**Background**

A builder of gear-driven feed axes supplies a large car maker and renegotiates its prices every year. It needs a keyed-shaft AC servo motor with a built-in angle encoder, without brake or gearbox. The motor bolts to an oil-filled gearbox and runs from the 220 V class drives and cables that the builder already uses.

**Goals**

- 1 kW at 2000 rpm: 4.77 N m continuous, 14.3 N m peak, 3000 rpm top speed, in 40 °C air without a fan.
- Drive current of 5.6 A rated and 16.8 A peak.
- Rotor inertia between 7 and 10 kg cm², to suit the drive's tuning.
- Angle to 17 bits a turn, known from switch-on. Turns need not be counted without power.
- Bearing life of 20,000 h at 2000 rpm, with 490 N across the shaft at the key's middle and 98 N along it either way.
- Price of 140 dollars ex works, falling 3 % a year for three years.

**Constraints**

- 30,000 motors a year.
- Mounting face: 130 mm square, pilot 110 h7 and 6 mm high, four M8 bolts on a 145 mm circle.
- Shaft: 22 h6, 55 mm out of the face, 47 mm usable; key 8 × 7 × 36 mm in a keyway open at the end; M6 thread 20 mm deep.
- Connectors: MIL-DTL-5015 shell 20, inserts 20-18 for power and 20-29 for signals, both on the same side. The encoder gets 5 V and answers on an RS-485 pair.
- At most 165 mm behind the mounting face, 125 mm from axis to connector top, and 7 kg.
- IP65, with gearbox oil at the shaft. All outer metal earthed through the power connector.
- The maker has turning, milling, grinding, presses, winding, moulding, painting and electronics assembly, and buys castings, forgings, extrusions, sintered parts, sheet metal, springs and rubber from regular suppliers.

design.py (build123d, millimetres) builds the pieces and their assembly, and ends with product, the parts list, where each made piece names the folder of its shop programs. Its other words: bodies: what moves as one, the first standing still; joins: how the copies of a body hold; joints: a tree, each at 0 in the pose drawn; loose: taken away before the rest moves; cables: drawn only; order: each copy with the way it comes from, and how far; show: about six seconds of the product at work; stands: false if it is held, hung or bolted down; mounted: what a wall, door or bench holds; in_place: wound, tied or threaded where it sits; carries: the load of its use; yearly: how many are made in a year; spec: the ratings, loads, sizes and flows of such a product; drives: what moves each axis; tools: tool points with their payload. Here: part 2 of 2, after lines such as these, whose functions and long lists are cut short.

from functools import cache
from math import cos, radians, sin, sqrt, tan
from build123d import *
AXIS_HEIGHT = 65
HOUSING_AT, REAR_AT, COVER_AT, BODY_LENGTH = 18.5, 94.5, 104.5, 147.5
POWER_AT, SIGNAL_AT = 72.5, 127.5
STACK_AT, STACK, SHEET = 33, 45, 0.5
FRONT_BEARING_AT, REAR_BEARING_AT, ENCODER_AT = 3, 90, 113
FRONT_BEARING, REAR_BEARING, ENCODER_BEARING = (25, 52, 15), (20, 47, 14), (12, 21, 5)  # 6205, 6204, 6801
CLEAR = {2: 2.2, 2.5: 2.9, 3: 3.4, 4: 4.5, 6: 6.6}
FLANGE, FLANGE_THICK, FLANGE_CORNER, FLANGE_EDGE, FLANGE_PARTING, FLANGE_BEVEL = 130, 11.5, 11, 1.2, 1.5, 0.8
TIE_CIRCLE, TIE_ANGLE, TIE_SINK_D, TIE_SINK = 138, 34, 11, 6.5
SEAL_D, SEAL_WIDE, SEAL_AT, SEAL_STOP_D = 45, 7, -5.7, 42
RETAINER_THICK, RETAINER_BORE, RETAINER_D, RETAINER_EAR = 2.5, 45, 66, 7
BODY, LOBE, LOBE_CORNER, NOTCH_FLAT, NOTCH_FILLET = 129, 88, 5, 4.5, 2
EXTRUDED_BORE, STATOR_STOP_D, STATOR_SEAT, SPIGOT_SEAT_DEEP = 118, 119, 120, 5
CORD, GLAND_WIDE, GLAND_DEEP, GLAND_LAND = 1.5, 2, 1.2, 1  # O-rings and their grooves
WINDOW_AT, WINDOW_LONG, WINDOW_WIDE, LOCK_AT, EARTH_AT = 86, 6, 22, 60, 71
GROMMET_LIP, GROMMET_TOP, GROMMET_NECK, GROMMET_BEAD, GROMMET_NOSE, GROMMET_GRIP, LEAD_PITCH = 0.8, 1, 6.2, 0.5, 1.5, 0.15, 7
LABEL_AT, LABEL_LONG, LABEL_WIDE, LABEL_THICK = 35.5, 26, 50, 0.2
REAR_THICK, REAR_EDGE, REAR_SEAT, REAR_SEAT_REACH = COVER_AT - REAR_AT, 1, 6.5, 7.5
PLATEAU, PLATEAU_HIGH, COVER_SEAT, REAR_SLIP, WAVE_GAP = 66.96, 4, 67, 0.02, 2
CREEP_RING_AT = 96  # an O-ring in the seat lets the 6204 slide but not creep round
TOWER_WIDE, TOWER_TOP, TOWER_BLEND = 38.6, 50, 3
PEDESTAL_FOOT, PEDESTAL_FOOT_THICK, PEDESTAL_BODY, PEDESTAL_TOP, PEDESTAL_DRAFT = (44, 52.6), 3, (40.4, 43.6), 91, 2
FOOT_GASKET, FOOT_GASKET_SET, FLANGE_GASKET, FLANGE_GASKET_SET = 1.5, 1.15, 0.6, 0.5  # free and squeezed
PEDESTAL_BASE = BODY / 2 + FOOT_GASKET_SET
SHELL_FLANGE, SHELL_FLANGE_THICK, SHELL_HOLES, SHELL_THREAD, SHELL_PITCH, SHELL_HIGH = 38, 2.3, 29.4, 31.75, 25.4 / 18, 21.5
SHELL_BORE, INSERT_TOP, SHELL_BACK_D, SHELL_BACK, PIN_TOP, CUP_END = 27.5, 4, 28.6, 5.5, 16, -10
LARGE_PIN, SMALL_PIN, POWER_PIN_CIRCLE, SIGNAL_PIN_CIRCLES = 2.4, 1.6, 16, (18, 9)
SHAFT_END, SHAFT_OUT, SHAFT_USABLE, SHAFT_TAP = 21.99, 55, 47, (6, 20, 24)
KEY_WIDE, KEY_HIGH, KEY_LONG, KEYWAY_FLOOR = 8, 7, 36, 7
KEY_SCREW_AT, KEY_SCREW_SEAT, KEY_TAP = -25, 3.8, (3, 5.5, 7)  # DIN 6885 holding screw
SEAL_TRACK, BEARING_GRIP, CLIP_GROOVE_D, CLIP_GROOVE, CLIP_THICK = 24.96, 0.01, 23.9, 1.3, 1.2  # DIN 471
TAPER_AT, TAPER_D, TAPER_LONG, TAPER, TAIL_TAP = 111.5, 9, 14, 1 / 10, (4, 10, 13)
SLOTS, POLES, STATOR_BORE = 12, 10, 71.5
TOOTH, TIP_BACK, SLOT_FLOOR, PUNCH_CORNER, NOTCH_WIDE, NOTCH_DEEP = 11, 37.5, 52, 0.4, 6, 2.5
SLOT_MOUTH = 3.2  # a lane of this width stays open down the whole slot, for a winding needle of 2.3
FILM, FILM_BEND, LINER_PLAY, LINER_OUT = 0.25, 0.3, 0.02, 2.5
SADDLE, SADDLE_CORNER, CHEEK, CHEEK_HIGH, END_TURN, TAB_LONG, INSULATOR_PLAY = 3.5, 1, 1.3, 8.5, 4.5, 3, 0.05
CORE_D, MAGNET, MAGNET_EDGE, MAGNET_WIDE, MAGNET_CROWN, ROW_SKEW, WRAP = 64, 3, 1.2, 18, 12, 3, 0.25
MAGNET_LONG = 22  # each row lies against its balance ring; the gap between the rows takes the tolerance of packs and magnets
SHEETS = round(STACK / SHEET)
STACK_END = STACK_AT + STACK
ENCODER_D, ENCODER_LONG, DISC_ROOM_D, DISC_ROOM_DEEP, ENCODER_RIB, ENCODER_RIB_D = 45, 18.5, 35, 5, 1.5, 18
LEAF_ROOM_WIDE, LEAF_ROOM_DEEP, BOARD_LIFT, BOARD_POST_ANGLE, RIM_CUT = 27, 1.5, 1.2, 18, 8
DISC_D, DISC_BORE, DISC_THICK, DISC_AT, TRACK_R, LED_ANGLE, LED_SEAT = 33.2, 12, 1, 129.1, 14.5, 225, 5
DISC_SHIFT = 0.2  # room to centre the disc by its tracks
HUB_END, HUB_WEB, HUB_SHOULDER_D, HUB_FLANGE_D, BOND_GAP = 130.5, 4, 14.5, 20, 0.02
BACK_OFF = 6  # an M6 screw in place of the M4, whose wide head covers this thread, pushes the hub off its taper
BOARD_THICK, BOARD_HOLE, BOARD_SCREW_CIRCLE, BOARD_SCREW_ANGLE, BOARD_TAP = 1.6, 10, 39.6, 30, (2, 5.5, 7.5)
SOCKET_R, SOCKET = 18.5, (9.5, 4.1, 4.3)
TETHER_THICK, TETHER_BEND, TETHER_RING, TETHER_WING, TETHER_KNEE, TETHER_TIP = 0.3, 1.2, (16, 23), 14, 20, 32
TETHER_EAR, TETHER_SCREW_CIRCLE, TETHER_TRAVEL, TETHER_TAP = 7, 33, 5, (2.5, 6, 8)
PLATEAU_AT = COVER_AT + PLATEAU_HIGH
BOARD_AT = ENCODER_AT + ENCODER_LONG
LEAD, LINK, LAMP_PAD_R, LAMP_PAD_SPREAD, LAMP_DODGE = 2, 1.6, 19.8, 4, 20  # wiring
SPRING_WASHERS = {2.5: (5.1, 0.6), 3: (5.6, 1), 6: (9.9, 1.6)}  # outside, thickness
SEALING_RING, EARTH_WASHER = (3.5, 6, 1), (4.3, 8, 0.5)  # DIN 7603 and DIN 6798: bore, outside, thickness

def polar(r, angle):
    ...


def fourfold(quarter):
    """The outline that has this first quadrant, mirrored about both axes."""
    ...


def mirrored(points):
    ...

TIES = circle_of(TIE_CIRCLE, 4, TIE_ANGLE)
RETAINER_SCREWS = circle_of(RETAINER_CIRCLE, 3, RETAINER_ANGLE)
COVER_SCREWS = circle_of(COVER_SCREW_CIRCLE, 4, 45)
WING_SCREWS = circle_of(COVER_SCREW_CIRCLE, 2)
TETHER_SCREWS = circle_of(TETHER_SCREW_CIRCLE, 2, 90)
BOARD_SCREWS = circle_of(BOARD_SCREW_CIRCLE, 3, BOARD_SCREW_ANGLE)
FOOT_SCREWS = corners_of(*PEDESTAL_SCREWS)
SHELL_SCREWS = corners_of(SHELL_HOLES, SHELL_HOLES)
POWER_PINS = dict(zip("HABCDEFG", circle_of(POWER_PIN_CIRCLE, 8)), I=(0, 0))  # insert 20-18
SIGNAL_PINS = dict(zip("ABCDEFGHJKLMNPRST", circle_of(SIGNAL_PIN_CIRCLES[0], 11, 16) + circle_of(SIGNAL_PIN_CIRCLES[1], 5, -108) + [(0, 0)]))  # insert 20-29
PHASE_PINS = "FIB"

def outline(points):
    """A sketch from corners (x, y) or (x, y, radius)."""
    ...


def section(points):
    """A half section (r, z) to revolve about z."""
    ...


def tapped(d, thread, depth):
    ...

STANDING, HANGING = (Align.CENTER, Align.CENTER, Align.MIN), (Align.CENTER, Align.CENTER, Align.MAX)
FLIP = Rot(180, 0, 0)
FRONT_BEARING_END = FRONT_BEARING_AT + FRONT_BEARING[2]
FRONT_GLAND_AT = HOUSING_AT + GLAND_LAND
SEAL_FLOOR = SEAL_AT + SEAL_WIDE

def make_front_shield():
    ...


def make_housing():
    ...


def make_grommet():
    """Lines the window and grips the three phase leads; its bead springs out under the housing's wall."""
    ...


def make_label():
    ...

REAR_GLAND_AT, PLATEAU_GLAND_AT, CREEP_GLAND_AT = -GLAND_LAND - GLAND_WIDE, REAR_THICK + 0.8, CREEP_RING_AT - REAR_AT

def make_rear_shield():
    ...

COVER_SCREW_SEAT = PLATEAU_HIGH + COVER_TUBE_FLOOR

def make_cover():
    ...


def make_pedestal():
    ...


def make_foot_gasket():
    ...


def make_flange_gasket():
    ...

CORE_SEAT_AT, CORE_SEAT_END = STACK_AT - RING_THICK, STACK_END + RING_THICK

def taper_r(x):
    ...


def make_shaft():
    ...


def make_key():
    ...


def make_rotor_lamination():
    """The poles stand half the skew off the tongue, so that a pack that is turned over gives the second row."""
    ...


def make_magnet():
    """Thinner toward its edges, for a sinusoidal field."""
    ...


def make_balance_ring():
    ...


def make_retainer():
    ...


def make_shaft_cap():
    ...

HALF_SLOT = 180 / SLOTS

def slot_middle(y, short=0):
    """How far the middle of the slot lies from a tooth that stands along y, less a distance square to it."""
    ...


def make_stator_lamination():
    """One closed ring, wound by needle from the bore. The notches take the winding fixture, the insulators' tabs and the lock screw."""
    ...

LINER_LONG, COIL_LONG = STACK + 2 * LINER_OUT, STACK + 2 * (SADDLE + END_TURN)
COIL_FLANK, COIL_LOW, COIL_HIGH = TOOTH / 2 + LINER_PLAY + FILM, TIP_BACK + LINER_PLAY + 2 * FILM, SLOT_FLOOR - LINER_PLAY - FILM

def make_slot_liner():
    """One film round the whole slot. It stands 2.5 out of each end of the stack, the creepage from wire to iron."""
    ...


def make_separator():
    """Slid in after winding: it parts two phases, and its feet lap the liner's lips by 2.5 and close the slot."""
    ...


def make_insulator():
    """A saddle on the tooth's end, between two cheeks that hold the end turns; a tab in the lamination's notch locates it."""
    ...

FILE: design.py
def make_coil():
    """37 turns of 1 mm wire, 1.08 over the enamel: 34 of the 62 mm2 that the needle's lane leaves on each side."""
    with BuildPart() as coil:
        for y, short, corner in ((COIL_LOW, FILM_BEND, 4.2), (COIL_LOW + FILM_BEND, 0, 4.5), (COIL_HIGH, 0, 6.5)):
            with BuildSketch(Plane.XZ.offset(-y)):
                RectangleRounded(2 * slot_middle(y, SLOT_MOUTH / 2 + short), COIL_LONG - 2 * short, corner)
        loft(ruled=True)
        with BuildSketch(Plane.XZ):
            RectangleRounded(2 * COIL_FLANK, STACK + 2 * SADDLE, SADDLE_CORNER)
        extrude(amount=-SLOT_FLOOR, mode=Mode.SUBTRACT)
        chamfer(coil.faces().sort_by(Axis.Y)[-1].inner_wires()[0].edges(), FILM_BEND)
    return coil.part


# ---------------------------------------------------------------- encoder
DISC_FLOOR = ENCODER_LONG - DISC_ROOM_DEEP
RIB_AT = DISC_FLOOR - ENCODER_BEARING[2] - ENCODER_RIB
ENCODER_BEARINGS_AT = (ENCODER_AT + RIB_AT - ENCODER_BEARING[2], ENCODER_AT + RIB_AT + ENCODER_RIB)
ENCODER_SEAT = ENCODER_BEARING[1] + BOND_GAP
ENCODER_FRONT_BORE = [(ENCODER_SEAT / 2 + 0.3, 0), (ENCODER_SEAT / 2 + 0.3, LEAF_ROOM_DEEP), (ENCODER_SEAT / 2, LEAF_ROOM_DEEP + 0.3), (ENCODER_SEAT / 2, RIB_AT), (ENCODER_RIB_D / 2, RIB_AT)]
ENCODER_REAR_BORE = [(DISC_ROOM_D / 2, ENCODER_LONG), (DISC_ROOM_D / 2, DISC_FLOOR), (ENCODER_SEAT / 2 + 0.3, DISC_FLOOR), (ENCODER_SEAT / 2, DISC_FLOOR - 0.3),
                     (ENCODER_SEAT / 2, RIB_AT + ENCODER_RIB), (ENCODER_RIB_D / 2, RIB_AT + ENCODER_RIB)]
LED_PLACE, LED_HOLE, LED_SEAT_D, LED_FLANGE, LED_LEG = polar(TRACK_R, LED_ANGLE), 4.8, 5.5, 0.5, 4
RIM_CUTS = [(BOARD_SCREW_ANGLE + 120 * k + BOARD_POST_ANGLE, 120 - 2 * BOARD_POST_ANGLE) for k in range(3)]  # start and sweep


def make_encoder_body():
    with BuildPart() as body:
        revolve(section(ENCODER_FRONT_BORE + ENCODER_REAR_BORE[::-1] + [(ENCODER_D / 2, ENCODER_LONG), (ENCODER_D / 2, 0)]), Axis.Z)
        chamfer(body.edges().filter_by(GeomType.CIRCLE).group_by(SortBy.RADIUS)[-1], 0.3)
        # Only the tether's ears touch the body: its ring and wings spring freely over this channel
        Box(ENCODER_D + 1, LEAF_ROOM_WIDE, LEAF_ROOM_DEEP, align=STANDING, mode=Mode.SUBTRACT)
        # The board stands on three posts, where it has no copper
        with BuildSketch(Plane.XY.offset(ENCODER_LONG)):
            for start, sweep in RIM_CUTS:
                SlotArc(Edge.make_circle(BOARD_SCREW_CIRCLE / 2, start_angle=start, end_angle=start + sweep), RIM_CUT)
        extrude(amount=BOARD_LIFT, dir=(0, 0, -1), mode=Mode.SUBTRACT)
        with Locations(Pos(*LED_PLACE) * FLIP):
            CounterBoreHole(LED_HOLE / 2, LED_SEAT_D / 2, LED_SEAT, DISC_FLOOR)
        with Locations([Pos(x, y) * FLIP for x, y in TETHER_SCREWS]):
            add(tapped(*TETHER_TAP), mode=Mode.SUBTRACT)
        with Locations([(x, y, ENCODER_LONG) for x, y in BOARD_SCREWS]):
            add(tapped(*BOARD_TAP), mode=Mode.SUBTRACT)
    return body.part


HUB_LONG, HUB_JOURNAL = HUB_END - TAPER_AT, ENCODER_BEARING[0] - BOND_GAP
HUB_SHOULDER_AT, HUB_DISC_AT = ENCODER_AT + DISC_FLOOR - TAPER_AT, DISC_AT - TAPER_AT
HUB_FRONT = [(HUB_JOURNAL / 2 - 0.3, 0), (HUB_JOURNAL / 2, 0.5), (HUB_JOURNAL / 2, HUB_SHOULDER_AT), (HUB_SHOULDER_D / 2, HUB_SHOULDER_AT),
             (HUB_SHOULDER_D / 2, HUB_SHOULDER_AT + 0.8), (HUB_FLANGE_D / 2, HUB_SHOULDER_AT + 0.8), (HUB_FLANGE_D / 2, HUB_DISC_AT)]
HUB_PILOT_R = DISC_BORE / 2 - DISC_SHIFT
HUB_REAR = [(HUB_PILOT_R - 0.3, HUB_LONG), (HUB_PILOT_R, HUB_LONG - 0.3), (HUB_PILOT_R, HUB_DISC_AT)]
HUB_BORE = [(TAPER_D / 2 + 0.3, 0), (taper_r(TAPER_AT + 0.3), 0.3), (taper_r(HUB_END - HUB_WEB), HUB_LONG - HUB_WEB), (BACK_OFF / 2, HUB_LONG - HUB_WEB)]


def make_encoder_hub():
    with BuildPart() as hub:
        revolve(section(HUB_FRONT + HUB_REAR[::-1] + [(BACK_OFF / 2, HUB_LONG)] + HUB_BORE[::-1]), Axis.Z)
    return hub.part


TETHER_DROP = ENCODER_AT - TETHER_THICK - PLATEAU_AT


def tether_corners(tip):
    """Outline of the tether, with its wings out to tip."""
    ring, ear = TETHER_RING[1] / 2, TETHER_SCREW_CIRCLE / 2 + TETHER_EAR / 2
    return fourfold([(tip, TETHER_WING / 2, 3), (ring - 1.5, TETHER_WING / 2, 1), (TETHER_EAR / 2, ring, 1), (TETHER_EAR / 2, ear, 3)])


def make_tether():
    """Stiff against turning; along the shaft its free ring and wings give either way, for heat and the taper's seat. The slots let the encoder be phased to the magnets."""
    t, r, knee = TETHER_THICK, TETHER_BEND, TETHER_KNEE
    upper = [(TETHER_TIP, t - TETHER_DROP), (knee + t, t - TETHER_DROP, r), (knee + t, t, r + t)]
    lower = [(TETHER_TIP, -TETHER_DROP), (knee, -TETHER_DROP, r + t), (knee, 0, r)]
    with BuildPart() as tether:
        extrude(section(upper + mirrored(upper) + (lower + mirrored(lower))[::-1]), TETHER_TIP, both=True)
        extrude(outline(tether_corners(TETHER_TIP)), TETHER_DROP + 1, both=True, mode=Mode.INTERSECT)
        Hole(TETHER_RING[0] / 2)
        with Locations(TETHER_SCREWS):
            Hole(CLEAR[2.5] / 2)
        with BuildSketch():
            with Locations(WING_SCREWS):
                SlotCenterToCenter(TETHER_TRAVEL, CLEAR[3], rotation=90)
        extrude(amount=-TETHER_DROP, mode=Mode.SUBTRACT)
    return tether.part


def make_encoder_board():
    with BuildPart() as board:
        Cylinder(ENCODER_D / 2, BOARD_THICK, align=STANDING)
        Hole(BOARD_HOLE / 2)
        with Locations(BOARD_SCREWS):
            Hole(CLEAR[2] / 2)
    return board.part


# ---------------------------------------------------------------- bought parts
def make_ring(bore, outside, thick):
    with BuildPart() as ring:
        Cylinder(outside / 2, thick, align=STANDING)
        Hole(bore / 2)
    return ring.part


def make_inner_ring(bore, outside, wide):
    return make_ring(bore, bore + 0.32 * (outside - bore), wide)


def make_outer_ring(bore, outside, wide):
    with BuildPart() as ring:
        add(make_ring(bore + 0.32 * (outside - bore) + 0.5, outside, wide))
        chamfer(ring.edges().filter_by(GeomType.CIRCLE).group_by(SortBy.RADIUS)[-1], 0.3)
    return ring.part


def make_socket_screw(d, length):
    head, key = {3: (5.5, 2.5), 6: (10, 5)}[d]
    with BuildPart() as screw:
        revolve(section([(0, -length), (0.4 * d, -length), (d / 2, 0.1 * d - length), (d / 2, 0), (head / 2, 0), (head / 2, 0.9 * d), (0.45 * head, d), (0, d)]), Axis.Z)
        with BuildSketch(Plane.XY.offset(d)):
            RegularPolygon(key / 2, 6, major_radius=False)
        extrude(amount=-0.55 * d, mode=Mode.SUBTRACT)
    return screw.part


def make_pan_screw(d, length):
    head, high = {2: (4, 1.6), 2.5: (5, 2.1), 3: (5.6, 2.4), 4: (8, 3.1)}[d]
    with BuildPart() as screw:
        revolve(section([(0, -length), (0.4 * d, -length), (d / 2, 0.1 * d - length), (d / 2, 0), (head / 2, 0), (head / 2, high, 0.55 * high), (0, high)]), Axis.Z)
        with BuildSketch(Plane.XY.offset(high)):
            Rectangle(0.5 * head, 0.12 * head)
            Rectangle(0.12 * head, 0.5 * head)
        extrude(amount=-0.55 * high, mode=Mode.SUBTRACT)
    return screw.part


def make_button_screw(d, length):
    head, high, key = {4: (7.6, 2.2, 2.5)}[d]
    with BuildPart() as screw:
        with BuildSketch(Plane.XZ):
            with BuildLine():
                Polyline((0.4 * d, high), (0, high), (0, -length), (0.4 * d, -length), (d / 2, 0.1 * d - length), (d / 2, 0), (head / 2, 0), (head / 2, 0.15 * high))
                RadiusArc((0.4 * d, high), (head / 2, 0.15 * high), d)
            make_face()
        revolve(axis=Axis.Z)
        with BuildSketch(Plane.XY.offset(high)):
            RegularPolygon(key / 2, 6, major_radius=False)
        extrude(amount=-0.6 * high, mode=Mode.SUBTRACT)
    return screw.part


def make_set_screw(d, length):
    with BuildPart() as screw:
        revolve(section([(0, -length), (0.39 * d, -length), (d / 2, 0.12 * d - length), (d / 2, 0), (0, 0)]), Axis.Z)
        with BuildSketch():
            RegularPolygon(d / 4, 6, major_radius=False)
        extrude(amount=-0.6 * d, mode=Mode.SUBTRACT)
    return screw.part


def make_spring_washer(d):
    return make_ring(d + 0.1, *SPRING_WASHERS[d])


def make_o_ring(bore):
    with BuildPart() as ring:
        Torus((bore + CORD) / 2, CORD / 2)
    return ring.part


def make_oil_seal():
    """Its open side and sprung lip face outward, toward the oil of the gearbox on the flange."""
    lip, case = SEAL_TRACK / 2, SEAL_D / 2
    with BuildPart() as seal:
        revolve(section([(lip + 0.4, 0), (case, 0), (case, SEAL_WIDE - 0.5), (case - 0.4, SEAL_WIDE), (case - 1.8, SEAL_WIDE), (case - 1.8, 1.8), (lip + 2, 1.8), (lip + 2, 3.5),
                         (lip + 3, 4.2), (lip + 3, 6), (lip + 0.8, 6), (lip, 5.2), (lip, 4.8), (lip + 0.9, 2.5)]), Axis.Z)
    return seal.part


def make_circlip():
    with BuildPart() as clip:
        with BuildSketch():
            with Locations((0, -0.6)):
                Circle(CLIP_GROOVE_D / 2 + 2.4)
            with Locations((0, CLIP_GROOVE_D / 2 + 1.8)):
                RectangleRounded(11, 4.8, 1.5)
                Rectangle(2, 8, mode=Mode.SUBTRACT)
                with GridLocations(6.4, 1, 2, 1):
                    Circle(1, mode=Mode.SUBTRACT)
            Circle(CLIP_GROOVE_D / 2, mode=Mode.SUBTRACT)
        extrude(amount=CLIP_THICK)
    return clip.part


def make_wave_washer(bore=39.2, outside=46.8, thick=0.46, waves=4, steps=40):
    """As it sits; free, it is 3.8 high. Its 129 N hold the rotor forward against the rated 98 N."""
    height = lambda k: (WAVE_GAP + 0.2 - thick) * (1 + cos(radians(360 * waves * k / steps))) / 2 - 0.1
    slices = [Rot(0, 0, 360 * k / steps) * section([(bore / 2, height(k)), (outside / 2, height(k)), (outside / 2, height(k) + thick), (bore / 2, height(k) + thick)]) for k in range(steps + 1)]
    with BuildPart() as washer:
        loft(slices[: steps // 2 + 1], ruled=True)
        loft(slices[steps // 2 :], ruled=True)
    return washer.part


def make_receptacle(pins, large=""):
    crest, root, first = SHELL_THREAD / 2, SHELL_THREAD / 2 - 0.8, SHELL_FLANGE_THICK + 1.5
    thread = [p for k in range(12) for p in ((root, first + k * SHELL_PITCH), (crest, first + (k + 0.4) * SHELL_PITCH), (crest, first + (k + 0.6) * SHELL_PITCH))]
    with BuildPart() as shell:
        with BuildSketch():
            RectangleRounded(SHELL_FLANGE, SHELL_FLANGE, 3.5)
            with Locations(SHELL_SCREWS):
                Circle(1.55, mode=Mode.SUBTRACT)
        extrude(amount=SHELL_FLANGE_THICK)
        revolve(section([(0, -SHELL_BACK), (SHELL_BACK_D / 2, -SHELL_BACK), (SHELL_BACK_D / 2, 1), (root, 1), *thread, (root, first + 12 * SHELL_PITCH), (root - 0.3, SHELL_HIGH),
                         (SHELL_BORE / 2, SHELL_HIGH), (SHELL_BORE / 2, INSERT_TOP), (0, INSERT_TOP)]), Axis.Z)
        with Locations((SHELL_BORE / 2 - 0.4, 0, INSERT_TOP)):  # polarising key
            Box(2, 2, SHELL_HIGH - INSERT_TOP - 1.5, align=STANDING)
        for name, place in pins.items():
            with Locations(place):
                Hole((LARGE_PIN if name in large else SMALL_PIN) / 2)
    return shell.part


def make_contact(d):
    with BuildPart() as contact:
        revolve(section([(0, CUP_END), (d / 2 + 0.5, CUP_END), (d / 2 + 0.5, -SHELL_BACK), (d / 2, -SHELL_BACK), (d / 2, PIN_TOP, 0.45 * d), (0, PIN_TOP)]), Axis.Z)
    return contact.part


LUG_THICK, LUG_LONG, LUG_BARREL, LUG_ANGLE = 0.8, 12, (3.9, 5), -45  # DIN 46234


def make_earth_lug():
    bore, outside, _ = EARTH_WASHER
    d, long = LUG_BARREL
    with BuildPart() as lug:
        with BuildSketch():
            Circle(outside / 2)
            Rectangle(LUG_LONG - long + 1, d - 0.4, align=(Align.MIN, Align.CENTER))
            Circle(bore / 2, mode=Mode.SUBTRACT)
        extrude(amount=LUG_THICK)
        with BuildSketch(Plane.YZ.offset(LUG_LONG)):
            with Locations((0, d / 2 + 0.05)):
                Circle(d / 2)
                Circle(d / 2 - LUG_THICK, mode=Mode.SUBTRACT)
        extrude(amount=-long)
    return lug.part


def make_led():
    """TO-46 can with a lens."""
    with BuildPart() as led:
        revolve(section([(0, 0), (2.7, 0), (2.7, LED_FLANGE), (2.35, LED_FLANGE), (2.35, 4), (2, 4), (2, 5.6, 1.5), (0, 5.6)]), Axis.Z)
        with GridLocations(2.5, 1, 2, 1):
            Cylinder(0.25, LED_LEG, align=HANGING)
    return led.part


PLUG, PLUG_IN, LATCH, LATCH_AT = (7.5, 5.7, 3), 3.2, (2.4, 1.4, 0.35), 1.6


def make_socket():
    with BuildPart() as socket:
        Box(*SOCKET, align=STANDING)
        with Locations((0, SOCKET[1] / 2 - PLUG_IN, 0.6)):
            Box(*PLUG, align=(Align.CENTER, Align.MIN, Align.MIN), mode=Mode.SUBTRACT)
        with Locations((0, SOCKET[1] / 2 - PLUG_IN + LATCH_AT, 0.6 + PLUG[2])):
            Box(LATCH[0] + 0.2, LATCH[1] + 0.1, 1, align=STANDING, mode=Mode.SUBTRACT)
    return socket.part


def make_plug():
    with BuildPart() as plug:
        Box(*PLUG, align=(Align.CENTER, Align.MIN, Align.MIN))
        with BuildSketch(Plane.YZ):  # latch, with its ramp toward the socket
            with Locations((LATCH_AT - LATCH[1] / 2, PLUG[2])):
                Polygon((0, 0), (LATCH[1], 0), (LATCH[1], LATCH[2]), (0.7 * LATCH[1], LATCH[2]), align=None)
        extrude(amount=LATCH[0] / 2, both=True)
    return plug.part


# ---------------------------------------------------------------- places
def along(x, across=(0, 0), turn=0):
    """On the shaft's axis at station x, or beside it."""
    return Plane((x, 0, AXIS_HEIGHT), x_dir=(0, 1, 0), z_dir=(1, 0, 0)).location * Pos(*across) * Rot(0, 0, turn)


def above(x, height, offset=(0, 0)):
    """Upright over the shaft's axis."""
    return Pos(x + offset[0], offset[1], AXIS_HEIGHT + height)


POWER_FLANGE, SIGNAL_FLANGE = PEDESTAL_TOP, TOWER_TOP + FLANGE_GASKET_SET
SHELLS = ((POWER_AT, POWER_FLANGE), (SIGNAL_AT, SIGNAL_FLANGE))
FOOT_TOP, LUG_BASE = PEDESTAL_BASE + PEDESTAL_FOOT_THICK, BODY / 2 + EARTH_WASHER[2]
TOOTH_ANGLES = [360 * k / SLOTS for k in range(SLOTS)]
PACK, MAGNET_ANGLES = SHEETS // 2, [360 * k / POLES + skew * ROW_SKEW / 2 for skew in (-1, 1) for k in range(POLES)]
TURNED_OVER = Rot(0, 180, 0)
PLUG_R = SOCKET_R + SOCKET[1] / 2 - PLUG_IN

if __name__ == "__main__":
    stator_lamination, rotor_lamination, insulator, coil, separator = make_stator_lamination(), make_rotor_lamination(), make_insulator(), make_coil(), make_separator()
    slot_liner, magnet, balance_ring, shield_ring = make_slot_liner(), make_magnet(), make_balance_ring(), make_o_ring(118)
    encoder_inner, encoder_outer = make_inner_ring(*ENCODER_BEARING), make_outer_ring(*ENCODER_BEARING)
    large_contact, small_contact = make_contact(LARGE_PIN), make_contact(SMALL_PIN)
    front_screw, rear_screw, small_screw, retainer_screw = make_socket_screw(6, 25), make_socket_screw(6, 20), make_socket_screw(3, 10), make_button_screw(4, 10)
    shell_screw, tether_screw, wing_screw, board_screw = make_pan_screw(2.5, 8), make_pan_screw(2.5, 5), make_pan_screw(3, 6), make_pan_screw(2, 6)
    washer, sealing_ring = {d: make_spring_washer(d) for d in SPRING_WASHERS}, make_ring(*SEALING_RING)
    assembly = Compound(children=[
        along(0) * make_front_shield(),  # Front shield-1

        along(HOUSING_AT) * make_housing(),  # Housing-1
        along(REAR_AT) * make_rear_shield(),  # Rear shield-1
        along(COVER_AT) * make_cover(),  # Encoder cover-1
        above(POWER_AT, PEDESTAL_BASE) * make_pedestal(),  # Pedestal-1
        above(LABEL_AT, BODY / 2) * make_label(),  # Label-1
        *[along(TIE_SINK, p) * FLIP * front_screw for p in TIES],  # Front screw
        *[along(REAR_AT + REAR_SEAT, p) * washer[6] for p in TIES],  # Rear washer
        *[along(REAR_AT + REAR_SEAT + SPRING_WASHERS[6][1], p) * rear_screw for p in TIES],  # Rear screw
        *[along(x + GLAND_WIDE / 2) * shield_ring for x in (FRONT_GLAND_AT, REAR_AT + REAR_GLAND_AT)],  # Shield O-ring
        along(REAR_AT + PLATEAU_GLAND_AT + GLAND_WIDE / 2) * make_o_ring(64),  # Cover O-ring-1
        *[along(COVER_AT + COVER_SCREW_SEAT, p) * sealing_ring for p in COVER_SCREWS],  # Sealing ring
        *[along(COVER_AT + COVER_SCREW_SEAT + SEALING_RING[2], p) * small_screw for p in COVER_SCREWS],  # Cover screw
        along(SEAL_FLOOR) * FLIP * make_oil_seal(),  # Oil seal-1
        *[along(STACK_AT + k * SHEET) * stator_lamination for k in range(SHEETS)],  # Stator lamination
        *[along(STACK_AT, turn=a) * TURNED_OVER * insulator for a in TOOTH_ANGLES],  # Insulator
        *[along(STACK_END, turn=a) * insulator for a in TOOTH_ANGLES],  # Insulator
        *[along(STACK_AT + STACK / 2, turn=a) * coil for a in TOOTH_ANGLES],  # Coil
        *[along(STACK_AT + STACK / 2, turn=a + HALF_SLOT) * slot_liner for a in TOOTH_ANGLES],  # Slot liner
        *[along(STACK_AT + STACK / 2, turn=a + HALF_SLOT) * separator for a in TOOTH_ANGLES],  # Phase separator
        above(LOCK_AT, STATOR_SEAT / 2 - NOTCH_DEEP + 8) * make_set_screw(4, 8),  # Stator lock screw-1
        along(0) * make_shaft(),  # Shaft-1
        above(-SHAFT_OUT, KEYWAY_FLOOR) * make_key(),  # Key-1
        above(KEY_SCREW_AT, KEYWAY_FLOOR + KEY_SCREW_SEAT) * make_socket_screw(3, 8),  # Key screw-1
        along(0) * make_shaft_cap(),  # Shaft cap-1
        *[along(STACK_AT + k * SHEET) * rotor_lamination for k in range(PACK)],  # Rotor lamination
        *[along(STACK_AT + (k + 1) * SHEET) * TURNED_OVER * rotor_lamination for k in range(PACK, SHEETS)],  # Rotor lamination
        *[along(STACK_AT if k < POLES else STACK_END - MAGNET_LONG, turn=a) * magnet for k, a in enumerate(MAGNET_ANGLES)],  # Magnet
        along(STACK_AT) * make_ring(CORE_D + 2 * MAGNET, CORE_D + 2 * (MAGNET + WRAP), STACK),  # Magnet wrap-1
        *[along(x) * balance_ring for x in (CORE_SEAT_AT, STACK_END)],  # Balance ring
        along(FRONT_BEARING_AT) * make_inner_ring(*FRONT_BEARING),  # Front bearing inner-1
        along(FRONT_BEARING_AT) * make_outer_ring(*FRONT_BEARING),  # Front bearing outer-1
        along(FRONT_BEARING_AT - CLIP_THICK) * make_circlip(),  # Circlip-1
        along(FRONT_BEARING_END) * make_retainer(),  # Bearing retainer-1
        *[along(FRONT_BEARING_END + RETAINER_THICK, p) * retainer_screw for p in RETAINER_SCREWS],  # Retainer screw
        along(REAR_BEARING_AT) * make_inner_ring(*REAR_BEARING),  # Rear bearing inner-1
        along(REAR_BEARING_AT) * make_outer_ring(*REAR_BEARING),  # Rear bearing outer-1
        along(REAR_BEARING_AT + REAR_BEARING[2]) * make_wave_washer(),  # Wave washer-1
        along(CREEP_RING_AT + GLAND_WIDE / 2) * make_o_ring(46.5),  # Creep O-ring-1
        along(ENCODER_AT) * make_encoder_body(),  # Encoder body-1
        along(TAPER_AT) * make_encoder_hub(),  # Encoder hub-1
        *[along(x) * encoder_inner for x in ENCODER_BEARINGS_AT],  # Encoder bearing inner
        *[along(x) * encoder_outer for x in ENCODER_BEARINGS_AT],  # Encoder bearing outer
        along(DISC_AT) * make_ring(DISC_BORE, DISC_D, DISC_THICK),  # Code disc-1
        along(ENCODER_AT + LED_SEAT - LED_FLANGE, LED_PLACE, LED_ANGLE + 90) * make_led(),  # Encoder LED-1
        along(BOARD_AT) * make_encoder_board(),  # Encoder board-1
        *[along(BOARD_AT + BOARD_THICK, p) * board_screw for p in BOARD_SCREWS],  # Board screw
        along(BOARD_AT + BOARD_THICK, (0, SOCKET_R)) * make_socket(),  # Encoder socket-1
        along(BOARD_AT + BOARD_THICK + 0.6, (0, PLUG_R)) * make_plug(),  # Encoder plug-1
        along(HUB_END) * make_button_screw(4, 12),  # Hub screw-1
        along(ENCODER_AT - TETHER_THICK) * make_tether(),  # Tether-1
        *[along(ENCODER_AT - TETHER_THICK, p) * FLIP * tether_screw for p in TETHER_SCREWS],  # Tether screw
        *[along(PLATEAU_AT + TETHER_THICK, p) * wing_screw for p in WING_SCREWS],  # Wing screw
        above(WINDOW_AT, BODY / 2) * make_grommet(),  # Lead grommet-1
        above(EARTH_AT, BODY / 2) * make_ring(*EARTH_WASHER),  # Earth washer-1
        above(EARTH_AT, LUG_BASE) * Rot(0, 0, LUG_ANGLE) * make_earth_lug(),  # Earth lug-1
        above(EARTH_AT, LUG_BASE + LUG_THICK) * make_pan_screw(4, 6),  # Earth screw-1
        above(POWER_AT, BODY / 2) * make_foot_gasket(),  # Pedestal gasket-1
        *[above(POWER_AT, FOOT_TOP, p) * washer[3] for p in FOOT_SCREWS],  # Pedestal washer
        *[above(POWER_AT, FOOT_TOP + SPRING_WASHERS[3][1], p) * small_screw for p in FOOT_SCREWS],  # Pedestal screw
        above(POWER_AT, POWER_FLANGE - GLAND_DEEP / 2) * make_o_ring(30),  # Receptacle O-ring-1
        above(SIGNAL_AT, TOWER_TOP) * make_flange_gasket(),  # Receptacle gasket-1
        above(POWER_AT, POWER_FLANGE) * make_receptacle(POWER_PINS, PHASE_PINS),  # Power receptacle-1
        *[above(POWER_AT, POWER_FLANGE, POWER_PINS[n]) * large_contact for n in PHASE_PINS],  # Phase pin
        *[above(POWER_AT, POWER_FLANGE, p) * small_contact for n, p in POWER_PINS.items() if n not in PHASE_PINS],  # Auxiliary pin
        above(SIGNAL_AT, SIGNAL_FLANGE) * make_receptacle(SIGNAL_PINS),  # Encoder receptacle-1
        *[above(SIGNAL_AT, SIGNAL_FLANGE, p) * small_contact for p in SIGNAL_PINS.values()],  # Signal pin
        *[above(x, z + SHELL_FLANGE_THICK, p) * washer[2.5] for x, z in SHELLS for p in SHELL_SCREWS],  # Receptacle washer
        *[above(x, z + SHELL_FLANGE_THICK + SPRING_WASHERS[2.5][1], p) * shell_screw for x, z in SHELLS for p in SHELL_SCREWS],  # Receptacle screw
    ])


def copies(name, last, first=1):
    return [f"{name}-{k}" for k in range(first, last + 1)]


def put(names, way, travel):
    return {"put": [names] if isinstance(names, str) else names, "from": way, "travel": travel}


def made(folder, material, finish, **more):
    return {"folder": folder, "material": material, "finish": finish, **more}


def bought(name, finish, **more):
    return {"bought": name, "finish": finish, **more}


def wire(d, colour, points):
    return {"d": d, "finish": f"{colour} plastic", "through": [["stator", [round(v, 2) for v in p]] for p in points]}


def spot(x, r, angle):
    """A point at station x, r from the axis; the angle counts from the top."""
    y, z = polar(r, 90 + angle)
    return x, y, AXIS_HEIGHT + z


def link(a, b, r, colour):
    """A sleeved wire on the rear end turns, from the coil of tooth a to that of tooth b."""
    steps = max(2 * abs(b - a), 4)
    return wire(LINK, colour, [spot(COIL_END + (0.3 if k in (0, steps) else LINK / 2 + 0.2), r, 2 * HALF_SLOT * (a + (b - a) * k / steps)) for k in range(steps + 1)])


def to_power_pin(pin, loop):
    """A loop of slack in the pedestal, so that the receptacle can be lifted out and soldered, and the solder cup of the pin."""
    return [(POWER_AT + x, y, AXIS_HEIGHT + z) for x, y, z in loop + [(*POWER_PINS[pin], POWER_FLANGE + CUP_END)]]


def phase_lead(pin, colour, on_winding, hole, loop):
    """From the end turns through a hole of the grommet."""
    through = [(WINDOW_AT, hole * LEAD_PITCH, AXIS_HEIGHT + BODY / 2 + z) for z in (-GROMMET_NECK - GROMMET_NOSE, -GROMMET_NECK / 2, GROMMET_TOP)]
    return wire(LEAD, colour, [spot(COIL_END + out, r, angle) for out, r, angle in on_winding] + through + to_power_pin(pin, loop))


def earth_lead(loop):
    """The slackest of the four leads, so that it is the last to tear."""
    crimp = [(EARTH_AT + x, y, AXIS_HEIGHT + LUG_BASE + LUG_BARREL[0] / 2) for x, y in (polar(r, LUG_ANGLE) for r in (LUG_LONG - 3, LUG_LONG))]
    return wire(LEAD, "#7db52c", crimp + to_power_pin("E", loop))


def signal_wire(pin, colour, way, arch=3.6, beside=5.5):
    """From a way of the plug, over and down behind the board and up to the solder cup of its pin: slack enough to reach the plug with the cover drawn off."""
    x, y, z = BOARD_AT + BOARD_THICK + 0.6 + PLUG[2] / 2, 1.25 * way, PLUG_R + PLUG[1]
    back, far = x + 2 * arch, 2 * beside - y
    cup_x, cup_y, cup_z = SIGNAL_AT + SIGNAL_PINS[pin][0], SIGNAL_PINS[pin][1], SIGNAL_FLANGE + CUP_END
    over = [(x + arch + u, y, z + v) for u, v in (polar(arch, a) for a in range(180, -1, -45))]
    under = [(back, beside + u, v) for u, v in (polar(beside - y, a) for a in range(180, 361, 45))]
    rise = [(back + (cup_x - back) * f, far + (cup_y - far) * f, cup_z * g) for f, g in ((0, 0.2), (0, 0.42), (0.13, 0.57), (0.5, 0.71), (0.87, 0.86), (1, 1))]
    return wire(1, colour, [(u, v, AXIS_HEIGHT + w) for u, v, w in over + [(back, y, 0.75 * z), (back, y, 0.25 * z)] + under + rise])


def lamp_wire(colour, angle):
    """From a leg of the LED round the encoder's body, clear of the cover's screw tube, to its pad on the board."""
    rim, leg = ENCODER_D / 2 + 0.8, ENCODER_AT + LED_SEAT - LED_FLANGE - LED_LEG - 1
    way = ((leg + 1.2, TRACK_R, 0), (leg, TRACK_R + 3, 0.25), (leg - 0.3, rim - 3, 0.65), (leg + 0.2, rim - 0.7, 0.9), (leg + 3, rim, 1), (leg + 8, rim, 1), (BOARD_AT - 3, rim, 1), (BOARD_AT + 1, rim, 1),
           (BOARD_AT + 3.4, rim - 0.9, 0.85), (BOARD_AT + 4, rim - 2, 0.55), (BOARD_AT + 3.2, LAMP_PAD_R + 0.3, 0.2), (BOARD_AT + BOARD_THICK, LAMP_PAD_R, 0))
    return wire(0.6, colour, [spot(x, r, LED_ANGLE - 90 + angle + k * LAMP_DODGE) for x, r, k in way])


COIL_END = STACK_AT + (STACK + COIL_LONG) / 2
FRONT, REAR, TOP = [-1, 0, 0], [1, 0, 0], [0, 0, 1]
STATOR_SHEETS, ROTOR_SHEETS, MAGNETS, COILS = copies("Stator lamination", SHEETS), copies("Rotor lamination", SHEETS), copies("Magnet", 2 * POLES), copies("Coil", SLOTS)
ROTOR_PACKS = ROTOR_SHEETS[:PACK], ROTOR_SHEETS[PACK:]
POWER_UNIT = ["Power receptacle-1", *copies("Phase pin", 3), *copies("Auxiliary pin", 6)]
SIGNAL_UNIT = ["Encoder receptacle-1", *copies("Signal pin", 17)]
POWER_NAME, SIGNAL_NAME = "receptacle MS3102A20-18P, 9 pins, 500 V 23 A, conductive black zinc", "receptacle MS3102A20-29P, 17 pins, conductive black zinc"
THREADLOCKED = [(copies("Front screw", 4), "Housing-1"), (["Stator lock screw-1"], "Housing-1"), (copies("Retainer screw", 3), "Front shield-1"), (["Key screw-1", "Hub screw-1"], "Shaft-1"),
                (copies("Wing screw", 2) + copies("Cover screw", 4), "Rear shield-1"), (copies("Tether screw", 2) + copies("Board screw", 3), "Encoder body-1")]
BLACK, SCREW_BLACK, SHELL_BLACK = "#1d1c1b paint", "blackened steel", "#222325 zinc"

product = {
    "name": "AC servo motor 1 kW, 130 mm flange",
    "yearly": 30000,
    "pieces": {
        "Front shield": made("front_shield", "aluminium A356", BLACK),  # its turned faces are bright metal
        "Housing": made("housing", "aluminium 6063-T6", BLACK),
        "Rear shield": made("rear_shield", "aluminium A380", BLACK),
        "Encoder cover": made("cover", "aluminium A380", BLACK),
        "Pedestal": made("pedestal", "aluminium A380", BLACK),
        "Label": made("label", "PET", "#e4e6e8 plastic"),
        "Pedestal gasket": made("foot_gasket", "rubber NBR", "black rubber"),
        "Receptacle gasket": made("flange_gasket", "rubber NBR", "black rubber"),
        "Lead grommet": made("grommet", "rubber NBR", "black rubber"),
        "Stator lamination": made("stator_lamination", "electrical steel M400-50A", "steel"),
        "Insulator": made("insulator", "PBT-GF30 V0", "#e6dcc0 plastic"),
        "Slot liner": made("slot_liner", "PET", "#f2efe2 plastic"),
        "Phase separator": made("separator", "PET", "#f2efe2 plastic"),
        "Shaft": made("shaft", "steel C45", "steel"),
        "Shaft cap": made("shaft_cap", "LDPE", "#0f7fd0 plastic", flexible=True),
        "Rotor lamination": made("rotor_lamination", "electrical steel M400-50A", "steel"),
        "Balance ring": made("balance_ring", "aluminium 5052-H32", "aluminium"),
        "Bearing retainer": made("retainer", "steel DC01", "zinc steel"),
        "Encoder body": made("encoder_body", "aluminium 6061-T6", "aluminium"),
        "Encoder hub": made("encoder_hub", "stainless steel 303", "stainless steel"),
        "Tether": made("tether", "stainless spring steel 301", "stainless steel", flexible=True),
        "Encoder board": made("encoder_board", "FR4", "green plastic"),
        "Coil": bought("enamelled copper wire 1 mm, class 180, 37 turns", "copper", material="copper", grams=37),
        "Magnet": bought("arc magnet NdFeB N38SH 18 x 22 x 3", "nickel", material="NdFeB", grams=8),
        "Magnet wrap": bought("glass banding tape with epoxy, 0.25 mm", "#d9cf9a plastic", material="glass fibre", grams=4.5),
        "Key": bought("parallel key DIN 6885 8 x 7 x 36, one round end, with hole for its screw", "steel", material="steel C45", grams=15),
        "Front bearing inner": {"bought": "BEARING 6205"},
        "Front bearing outer": {"bought": "BEARING 6205"},
        "Rear bearing inner": {"bought": "BEARING 6204"},
        "Rear bearing outer": {"bought": "BEARING 6204"},
        "Encoder bearing inner": {"bought": "BEARING 6801"},
        "Encoder bearing outer": {"bought": "BEARING 6801"},
        "Circlip": bought("circlip DIN 471 25 x 1.2", SCREW_BLACK, material="spring steel", grams=2, flexible=True),
        "Wave washer": bought("bearing preload wave spring for a 47 bore, 0.46 thick, 4 waves, 3.8 free, 129 N at 2", SCREW_BLACK, material="spring steel", grams=1.9, flexible=True),
        "Oil seal": bought("radial shaft seal DIN 3760 AS 25 x 45 x 7 FKM", "#4a2a26 rubber", material="rubber FKM", grams=11),
        "Shield O-ring": {"bought": "ORING 118x1.5"},
        "Cover O-ring": {"bought": "ORING 64x1.5"},
        "Creep O-ring": {"bought": "ORING 46.5x1.5"},
        "Receptacle O-ring": {"bought": "ORING 30x1.5"},
        "Code disc": bought("chrome-on-glass absolute code disc 33.2 x 12 x 1, nonius tracks of 1024, 1023 and 992 lines, with centring ring", "clear", material="glass", grams=1.9),
        "Encoder LED": bought("point-source LED in TO-46, 650 nm, 30 mA, with collimating lens", "nickel", material="steel", grams=0.3),
        "Encoder socket": bought("board socket JST GH, 5 ways, side entry", "#e8dfc8 plastic", material="PA6", grams=0.3),
        "Encoder plug": bought("latching plug JST GH, 5 ways", "white plastic", material="PA6", grams=0.2),
        "Earth lug": bought("ring cable lug DIN 46234 4-2.5", "tin", material="copper", grams=0.7),
        "Power receptacle": bought(POWER_NAME, SHELL_BLACK, material="aluminium", grams=28),
        "Phase pin": bought(POWER_NAME, "silver", material="brass", grams=1.2),
        "Auxiliary pin": bought(POWER_NAME, "silver", material="brass", grams=0.6),
        "Encoder receptacle": bought(SIGNAL_NAME, SHELL_BLACK, material="aluminium", grams=28),
        "Signal pin": bought(SIGNAL_NAME, "silver", material="brass", grams=0.6),
        "Front screw": bought("ISO4762 M6x25", SCREW_BLACK),
        "Rear screw": bought("ISO4762 M6x20", SCREW_BLACK),
        "Cover screw": bought("ISO4762 M3x10", SCREW_BLACK),
        "Pedestal screw": bought("ISO4762 M3x10", SCREW_BLACK),
        "Receptacle screw": bought("ISO7045 M2.5x8", SCREW_BLACK),
        "Key screw": bought("ISO4762 M3x8", SCREW_BLACK),
        "Retainer screw": {"bought": "ISO7380 M4x10"},
        "Stator lock screw": {"bought": "ISO4026 M4x8"},
        "Earth screw": {"bought": "ISO7045 M4x6"},
        "Hub screw": {"bought": "ISO7380 M4x12"},
        "Tether screw": {"bought": "ISO7045 M2.5x5"},
        "Wing screw": {"bought": "ISO7045 M3x6"},
        "Board screw": {"bought": "ISO7045 M2x6"},
        "Sealing ring": bought("sealing ring DIN 7603 A 3.5 x 6 x 1", "aluminium", material="aluminium", grams=0.05),
        "Earth washer": bought("serrated lock washer DIN 6798 A 4.3", "zinc steel", material="spring steel", grams=0.1),
        "Rear washer": bought("spring washer DIN 7980 M6", SCREW_BLACK, material="spring steel", grams=0.6),
        "Pedestal washer": bought("spring washer DIN 7980 M3", SCREW_BLACK, material="spring steel", grams=0.1),
        "Receptacle washer": bought("spring washer DIN 127 M2.5", SCREW_BLACK, material="spring steel", grams=0.07),
    },
    "bodies": {
        "stator": ["Housing-1"],
        "rotor": ["Shaft-1", "Key-1", "Key screw-1", *ROTOR_SHEETS, *MAGNETS, "Magnet wrap-1", *copies("Balance ring", 2), "Front bearing inner-1", "Circlip-1", "Rear bearing inner-1",
                  "Encoder hub-1", "Hub screw-1", "Code disc-1", *copies("Encoder bearing inner", 2)],
        "cap": ["Shaft cap-1"],
    },
    "joins": [
        # The sheets carry bonding varnish and leave their dies as packs: one for the stator, two for the rotor.
        # The shrink fit carries the stator's torque and heat at every working temperature; the lock screw is a safeguard.
        *[[a, b, "glue"] for pack in (STATOR_SHEETS, *ROTOR_PACKS) for a, b in zip(pack, pack[1:])],
        *[[sheet, "Housing-1", "press"] for sheet in STATOR_SHEETS],
        *[[sheet, "Shaft-1", "press"] for sheet in ROTOR_SHEETS + copies("Balance ring", 2)],
        # Impregnating varnish bonds the whole winding; each join names one neighbour only
        *[[name, STATOR_SHEETS[-(k >= SLOTS)], "glue"] for k, name in enumerate(copies("Insulator", 2 * SLOTS))],
        *[[COILS[k % SLOTS], name, "tie"] for k, name in enumerate(copies("Insulator", 2 * SLOTS))],
        *[[name, coil, "glue"] for film in ("Slot liner", "Phase separator") for name, coil in zip(copies(film, SLOTS), COILS)],
        # Each magnet is bonded to 44 sheets of the core, between their nibs, which take its torque; the join names only the ring at its end
        *[[name, f"Balance ring-{k // POLES + 1}", "glue"] for k, name in enumerate(MAGNETS)],
        *[["Magnet wrap-1", name, "glue"] for name in MAGNETS],
        *[[name, "Shaft-1", "press"] for name in ("Front bearing inner-1", "Rear bearing inner-1")],
        *[[pin, unit[0], "press"] for unit in (POWER_UNIT, SIGNAL_UNIT) for pin in unit[1:]],
        ["Front bearing outer-1", "Front shield-1", "press"],
        ["Circlip-1", "Shaft-1", "snap"],
        ["Lead grommet-1", "Housing-1", "snap"],
        # Screws without a lock washer are set with a threadlocker that hand tools undo.
        *[[screw, part, "glue"] for screws, part in THREADLOCKED for screw in screws],
        ["Oil seal-1", "Front shield-1", "press"],
        ["Label-1", "Housing-1", "glue"],
        # The encoder's thin bearings slip into place and are bonded under a light preload.
        *[[name, "Encoder hub-1", "glue"] for name in copies("Encoder bearing inner", 2)],
        *[[name, "Encoder body-1", "glue"] for name in copies("Encoder bearing outer", 2) + ["Encoder LED-1"]],
        # The disc lies in wet UV adhesive while the hub turns in its bearings under a camera; it is pushed true by its centring ring to 0.003, under 1 minute of arc, and cured.
        ["Code disc-1", "Encoder hub-1", "glue"],
        ["Encoder socket-1", "Encoder board-1", "solder"],
        ["Encoder plug-1", "Encoder socket-1", "snap"],
    ],
    "joints": [
        {"name": "shaft", "type": "hinge", "on": "stator", "moves": "rotor", "at": [0, 0, AXIS_HEIGHT], "axis": REAR},
        {"name": "cap", "type": "slide", "on": "stator", "moves": "cap", "at": [-SHAFT_OUT, 0, AXIS_HEIGHT], "axis": FRONT, "range": [0, 70], "loose": True},
    ],
    "drives": [{"joint": "shaft", "by": ["Coil-1", "Magnet-1"], "rated": 4.77, "peak": 14.3, "speed": 18000, "brake": False}],
    "tools": [{"on": "Shaft-1", "at": [KEY_LONG / 2 - SHAFT_OUT, 0, AXIS_HEIGHT], "payload_kg": 50}],
    # Three phases, 220 V, 5.6 A rated and 16.8 A peak, from the servo drive: pins F (U, red), I (V, white), B (W, black), 16 AWG PTFE leads to four coils in series each, in star.
    # Earth: pin E to the lug on the housing, whose serrated washer cuts the paint. Shields and cover are earthed through their bare seats.
    # The pedestal's pads are screwed onto bare spot faces, and the power receptacle's plated flange onto the pedestal's bare top; no paint or rubber lies in either joint.
    # Encoder, 5 V 0.15 A from the drive: pins S (+5 V) and R (0 V), A and B (RS-485 data), L (shield) to the board's plug; the board feeds the LED.
    # Its three tracks give the angle within the turn at standstill, so the drive knows the poles from switch-on; turns are not counted without power.
    "cables": [
        phase_lead("F", "red", [(0.4, 42.5, 0), (1.7, 47, 0), (2.1, 52.5, 0)], 0, [(9.5, 5, 72.5), (2.5, 11, 71), (-6, 11.5, 67.5), (-13.5, 6, 67), (-13, -3, 69.5), (-6, -7.5, 74.5)]),
        phase_lead("I", "white", [(0.4, 43, -30), (1.6, 45.5, -19), (2.4, 52.5, -9)], 1, [(11, 8.5, 71.5), (5, 11.5, 74), (-1.5, 13.5, 72), (-6.5, 10, 69.5), (-7, 3, 70.5), (-3.5, -0.5, 75.5)]),
        phase_lead("B", "black", [(0.4, 43, 57), (1.2, 43, 44), (1.4, 43.5, 31), (1.6, 45.5, 19), (2.4, 52.5, 9)], -1, [(9, -9, 73), (0.5, -11, 76), (-8.5, -10.5, 75.5), (-15, -5, 73.5), (-13.5, 4, 72.5), (-6, 8, 75)]),
        *[link(a, b, r, "red") for a, b, r in ((0, 1, 40.3), (1, 6, 40.3), (6, 7, 40.3))],
        *[link(a, b, r, "white") for a, b, r in ((11, 10, 46), (10, 5, 46), (5, 4, 46))],
        *[link(a, b, r, "black") for a, b, r in ((2, 3, 46), (3, 8, 43), (8, 9, 43))],
        *[link(a, b, 49, "yellow") for a, b in ((4, 7), (7, 9))],
        earth_lead([(14.5, -11, 73.5), (15, -4.5, 81), (11, 5, 81), (3.5, 11, 76.5), (-5.5, 9.5, 72), (-9.5, 0, 73.5)]),
        *[signal_wire(pin, colour, way) for way, (pin, colour) in enumerate((("L", "grey"), ("R", "black"), ("S", "red"), ("A", "blue"), ("B", "violet")), -2)],
        lamp_wire("red", LAMP_PAD_SPREAD),
        lamp_wire("black", -LAMP_PAD_SPREAD),
    ],
    "order": [
        {"group": "stator pack", "steps": [put(sheet, REAR, 5) for sheet in STATOR_SHEETS]},
        {"group": "wound stator", "steps": [
            {"put": ["@stator pack"]},
            put(copies("Slot liner", SLOTS), REAR, 55),
            put(copies("Insulator", SLOTS), FRONT, 15),
            put(copies("Insulator", 2 * SLOTS, SLOTS + 1), REAR, 15),
            *[{"put": [name], "in_place": "wound"} for name in COILS],
            # With the separators in and the links soldered, the stator is dipped in varnish and baked.
            put(copies("Phase separator", SLOTS), REAR, 70)]},
        *[{"group": f"rotor pack {n}", "steps": [put(sheet, REAR, 5) for sheet in pack]} for n, pack in enumerate(ROTOR_PACKS, 1)],
        {"group": "front end", "steps": [
            {"put": ["Front shield-1"]},
            put(["Front bearing inner-1", "Front bearing outer-1"], REAR, 25),
            put("Bearing retainer-1", REAR, 10),
            put(copies("Retainer screw", 3), REAR, 15),
            put("Shield O-ring-1", REAR, 10)]},
        {"group": "rotor", "steps": [
            {"put": ["Shaft-1"]},
            put("Balance ring-1", REAR, 100),
            put("@rotor pack 1", REAR, 100),
            put("@rotor pack 2", REAR, 75),
            put("Balance ring-2", REAR, 55),
            *[put(name, [0, *polar(1, angle)], 10) for name, angle in zip(MAGNETS, MAGNET_ANGLES)],
            {"put": ["Magnet wrap-1"], "in_place": "wound"},
            put(["Rear bearing inner-1", "Rear bearing outer-1"], REAR, 40),
            # A sleeve through the seal's bore presses on the inner ring only; the circlip follows the same way.
            put("@front end", FRONT, 85),
            put("Circlip-1", FRONT, 65)]},
        {"group": "rear end", "steps": [
            {"put": ["Rear shield-1"]},
            put("Shield O-ring-2", FRONT, 10),
            put("Cover O-ring-1", REAR, 10),
            put("Wave washer-1", FRONT, 20),
            put("Creep O-ring-1", FRONT, 12)]},
        {"group": "encoder", "steps": [
            {"put": ["Encoder body-1"]},
            put(["Encoder bearing inner-2", "Encoder bearing outer-2"], REAR, 15),
            put("Encoder hub-1", REAR, 25),
            put(["Encoder bearing inner-1", "Encoder bearing outer-1"], FRONT, 12),
            put("Code disc-1", REAR, 8),
            put("Encoder LED-1", FRONT, 15),
            put("Encoder board-1", REAR, 10),
            put("Encoder socket-1", REAR, 10),
            # The board is shifted on its screws until the three tracks give their best signals, and is then calibrated against a master encoder.
            put(copies("Board screw", 3), REAR, 10),
            put("Tether-1", FRONT, 10),
            put(copies("Tether screw", 2), FRONT, 10)]},
        {"group": "wired cover", "steps": [
            {"put": ["Encoder cover-1"]},
            put("Receptacle gasket-1", TOP, 10),
            put(SIGNAL_UNIT, TOP, 15),
            put(copies("Receptacle washer", 8, 5), TOP, 25),
            put(copies("Receptacle screw", 8, 5), TOP, 30)]},
        {"put": ["Housing-1"]},
        put("@wound stator", FRONT, 75),
        put("Stator lock screw-1", TOP, 12),
        put("Lead grommet-1", TOP, 12),
        put("@rotor", FRONT, 115),
        put(copies("Front screw", 4), FRONT, 35),
        put("@rear end", REAR, 40),
        put(copies("Rear washer", 4), REAR, 10),
        put(copies("Rear screw", 4), REAR, 25),
        put("Oil seal-1", FRONT, 60),
        put("Earth washer-1", TOP, 10),
        put("Earth lug-1", TOP, 10),
        put("Earth screw-1", TOP, 15),
        put("Pedestal gasket-1", TOP, 15),
        put("Pedestal-1", TOP, 15),
        put(copies("Pedestal washer", 4), TOP, 30),
        put(copies("Pedestal screw", 4), TOP, 35),
        put("Receptacle O-ring-1", TOP, 10),
        put(POWER_UNIT, TOP, 15),
        put(copies("Receptacle washer", 4), TOP, 25),
        put(copies("Receptacle screw", 4), TOP, 30),
        put("@encoder", REAR, 25),
        put("Hub screw-1", REAR, 20),
        # With the rotor held on its magnetic zero, the encoder is set roughly on the taper and finely in the tether's slots.
        put(copies("Wing screw", 2), REAR, 30),
        put("Encoder plug-1", TOP, 10),
        put("@wired cover", REAR, 45),
        put(copies("Sealing ring", 4), REAR, 40),
        put(copies("Cover screw", 4), REAR, 45),
        put("Key-1", TOP, 10),
        put("Key screw-1", TOP, 15),
        put("Label-1", TOP, 10),
        put("Shaft cap-1", FRONT, 55),
    ],
    "show": [{"move": {"cap": 70}, "seconds": 0.8}, {"move": {"shaft": 90}, "seconds": 0.7}, {"move": {"shaft": 180}, "seconds": 0.7}, {"move": {"shaft": -180}, "seconds": 1.2},
             {"move": {"shaft": 1080}, "seconds": 2.8, "steady": True}],
    "stands": False,
    "mounted": ["Front shield-1"],
    "carries": [{"on": ["Shaft-1"], "newtons": 490}],
    "spec": {
        "size": [None, FLANGE, None], "grams": 7000, "volts": 220, "watts": 1000, "ip": 65,
        "mates": [["Front shield-1", "PCD 145"], ["Shaft-1", "M6"]],
        "loads": [{"joint": "shaft", "newton_metres": 14.3}, {"on": "Shaft-1", "newtons": 98, "way": REAR, "at": [-SHAFT_OUT, 0, AXIS_HEIGHT]}],
    },
}
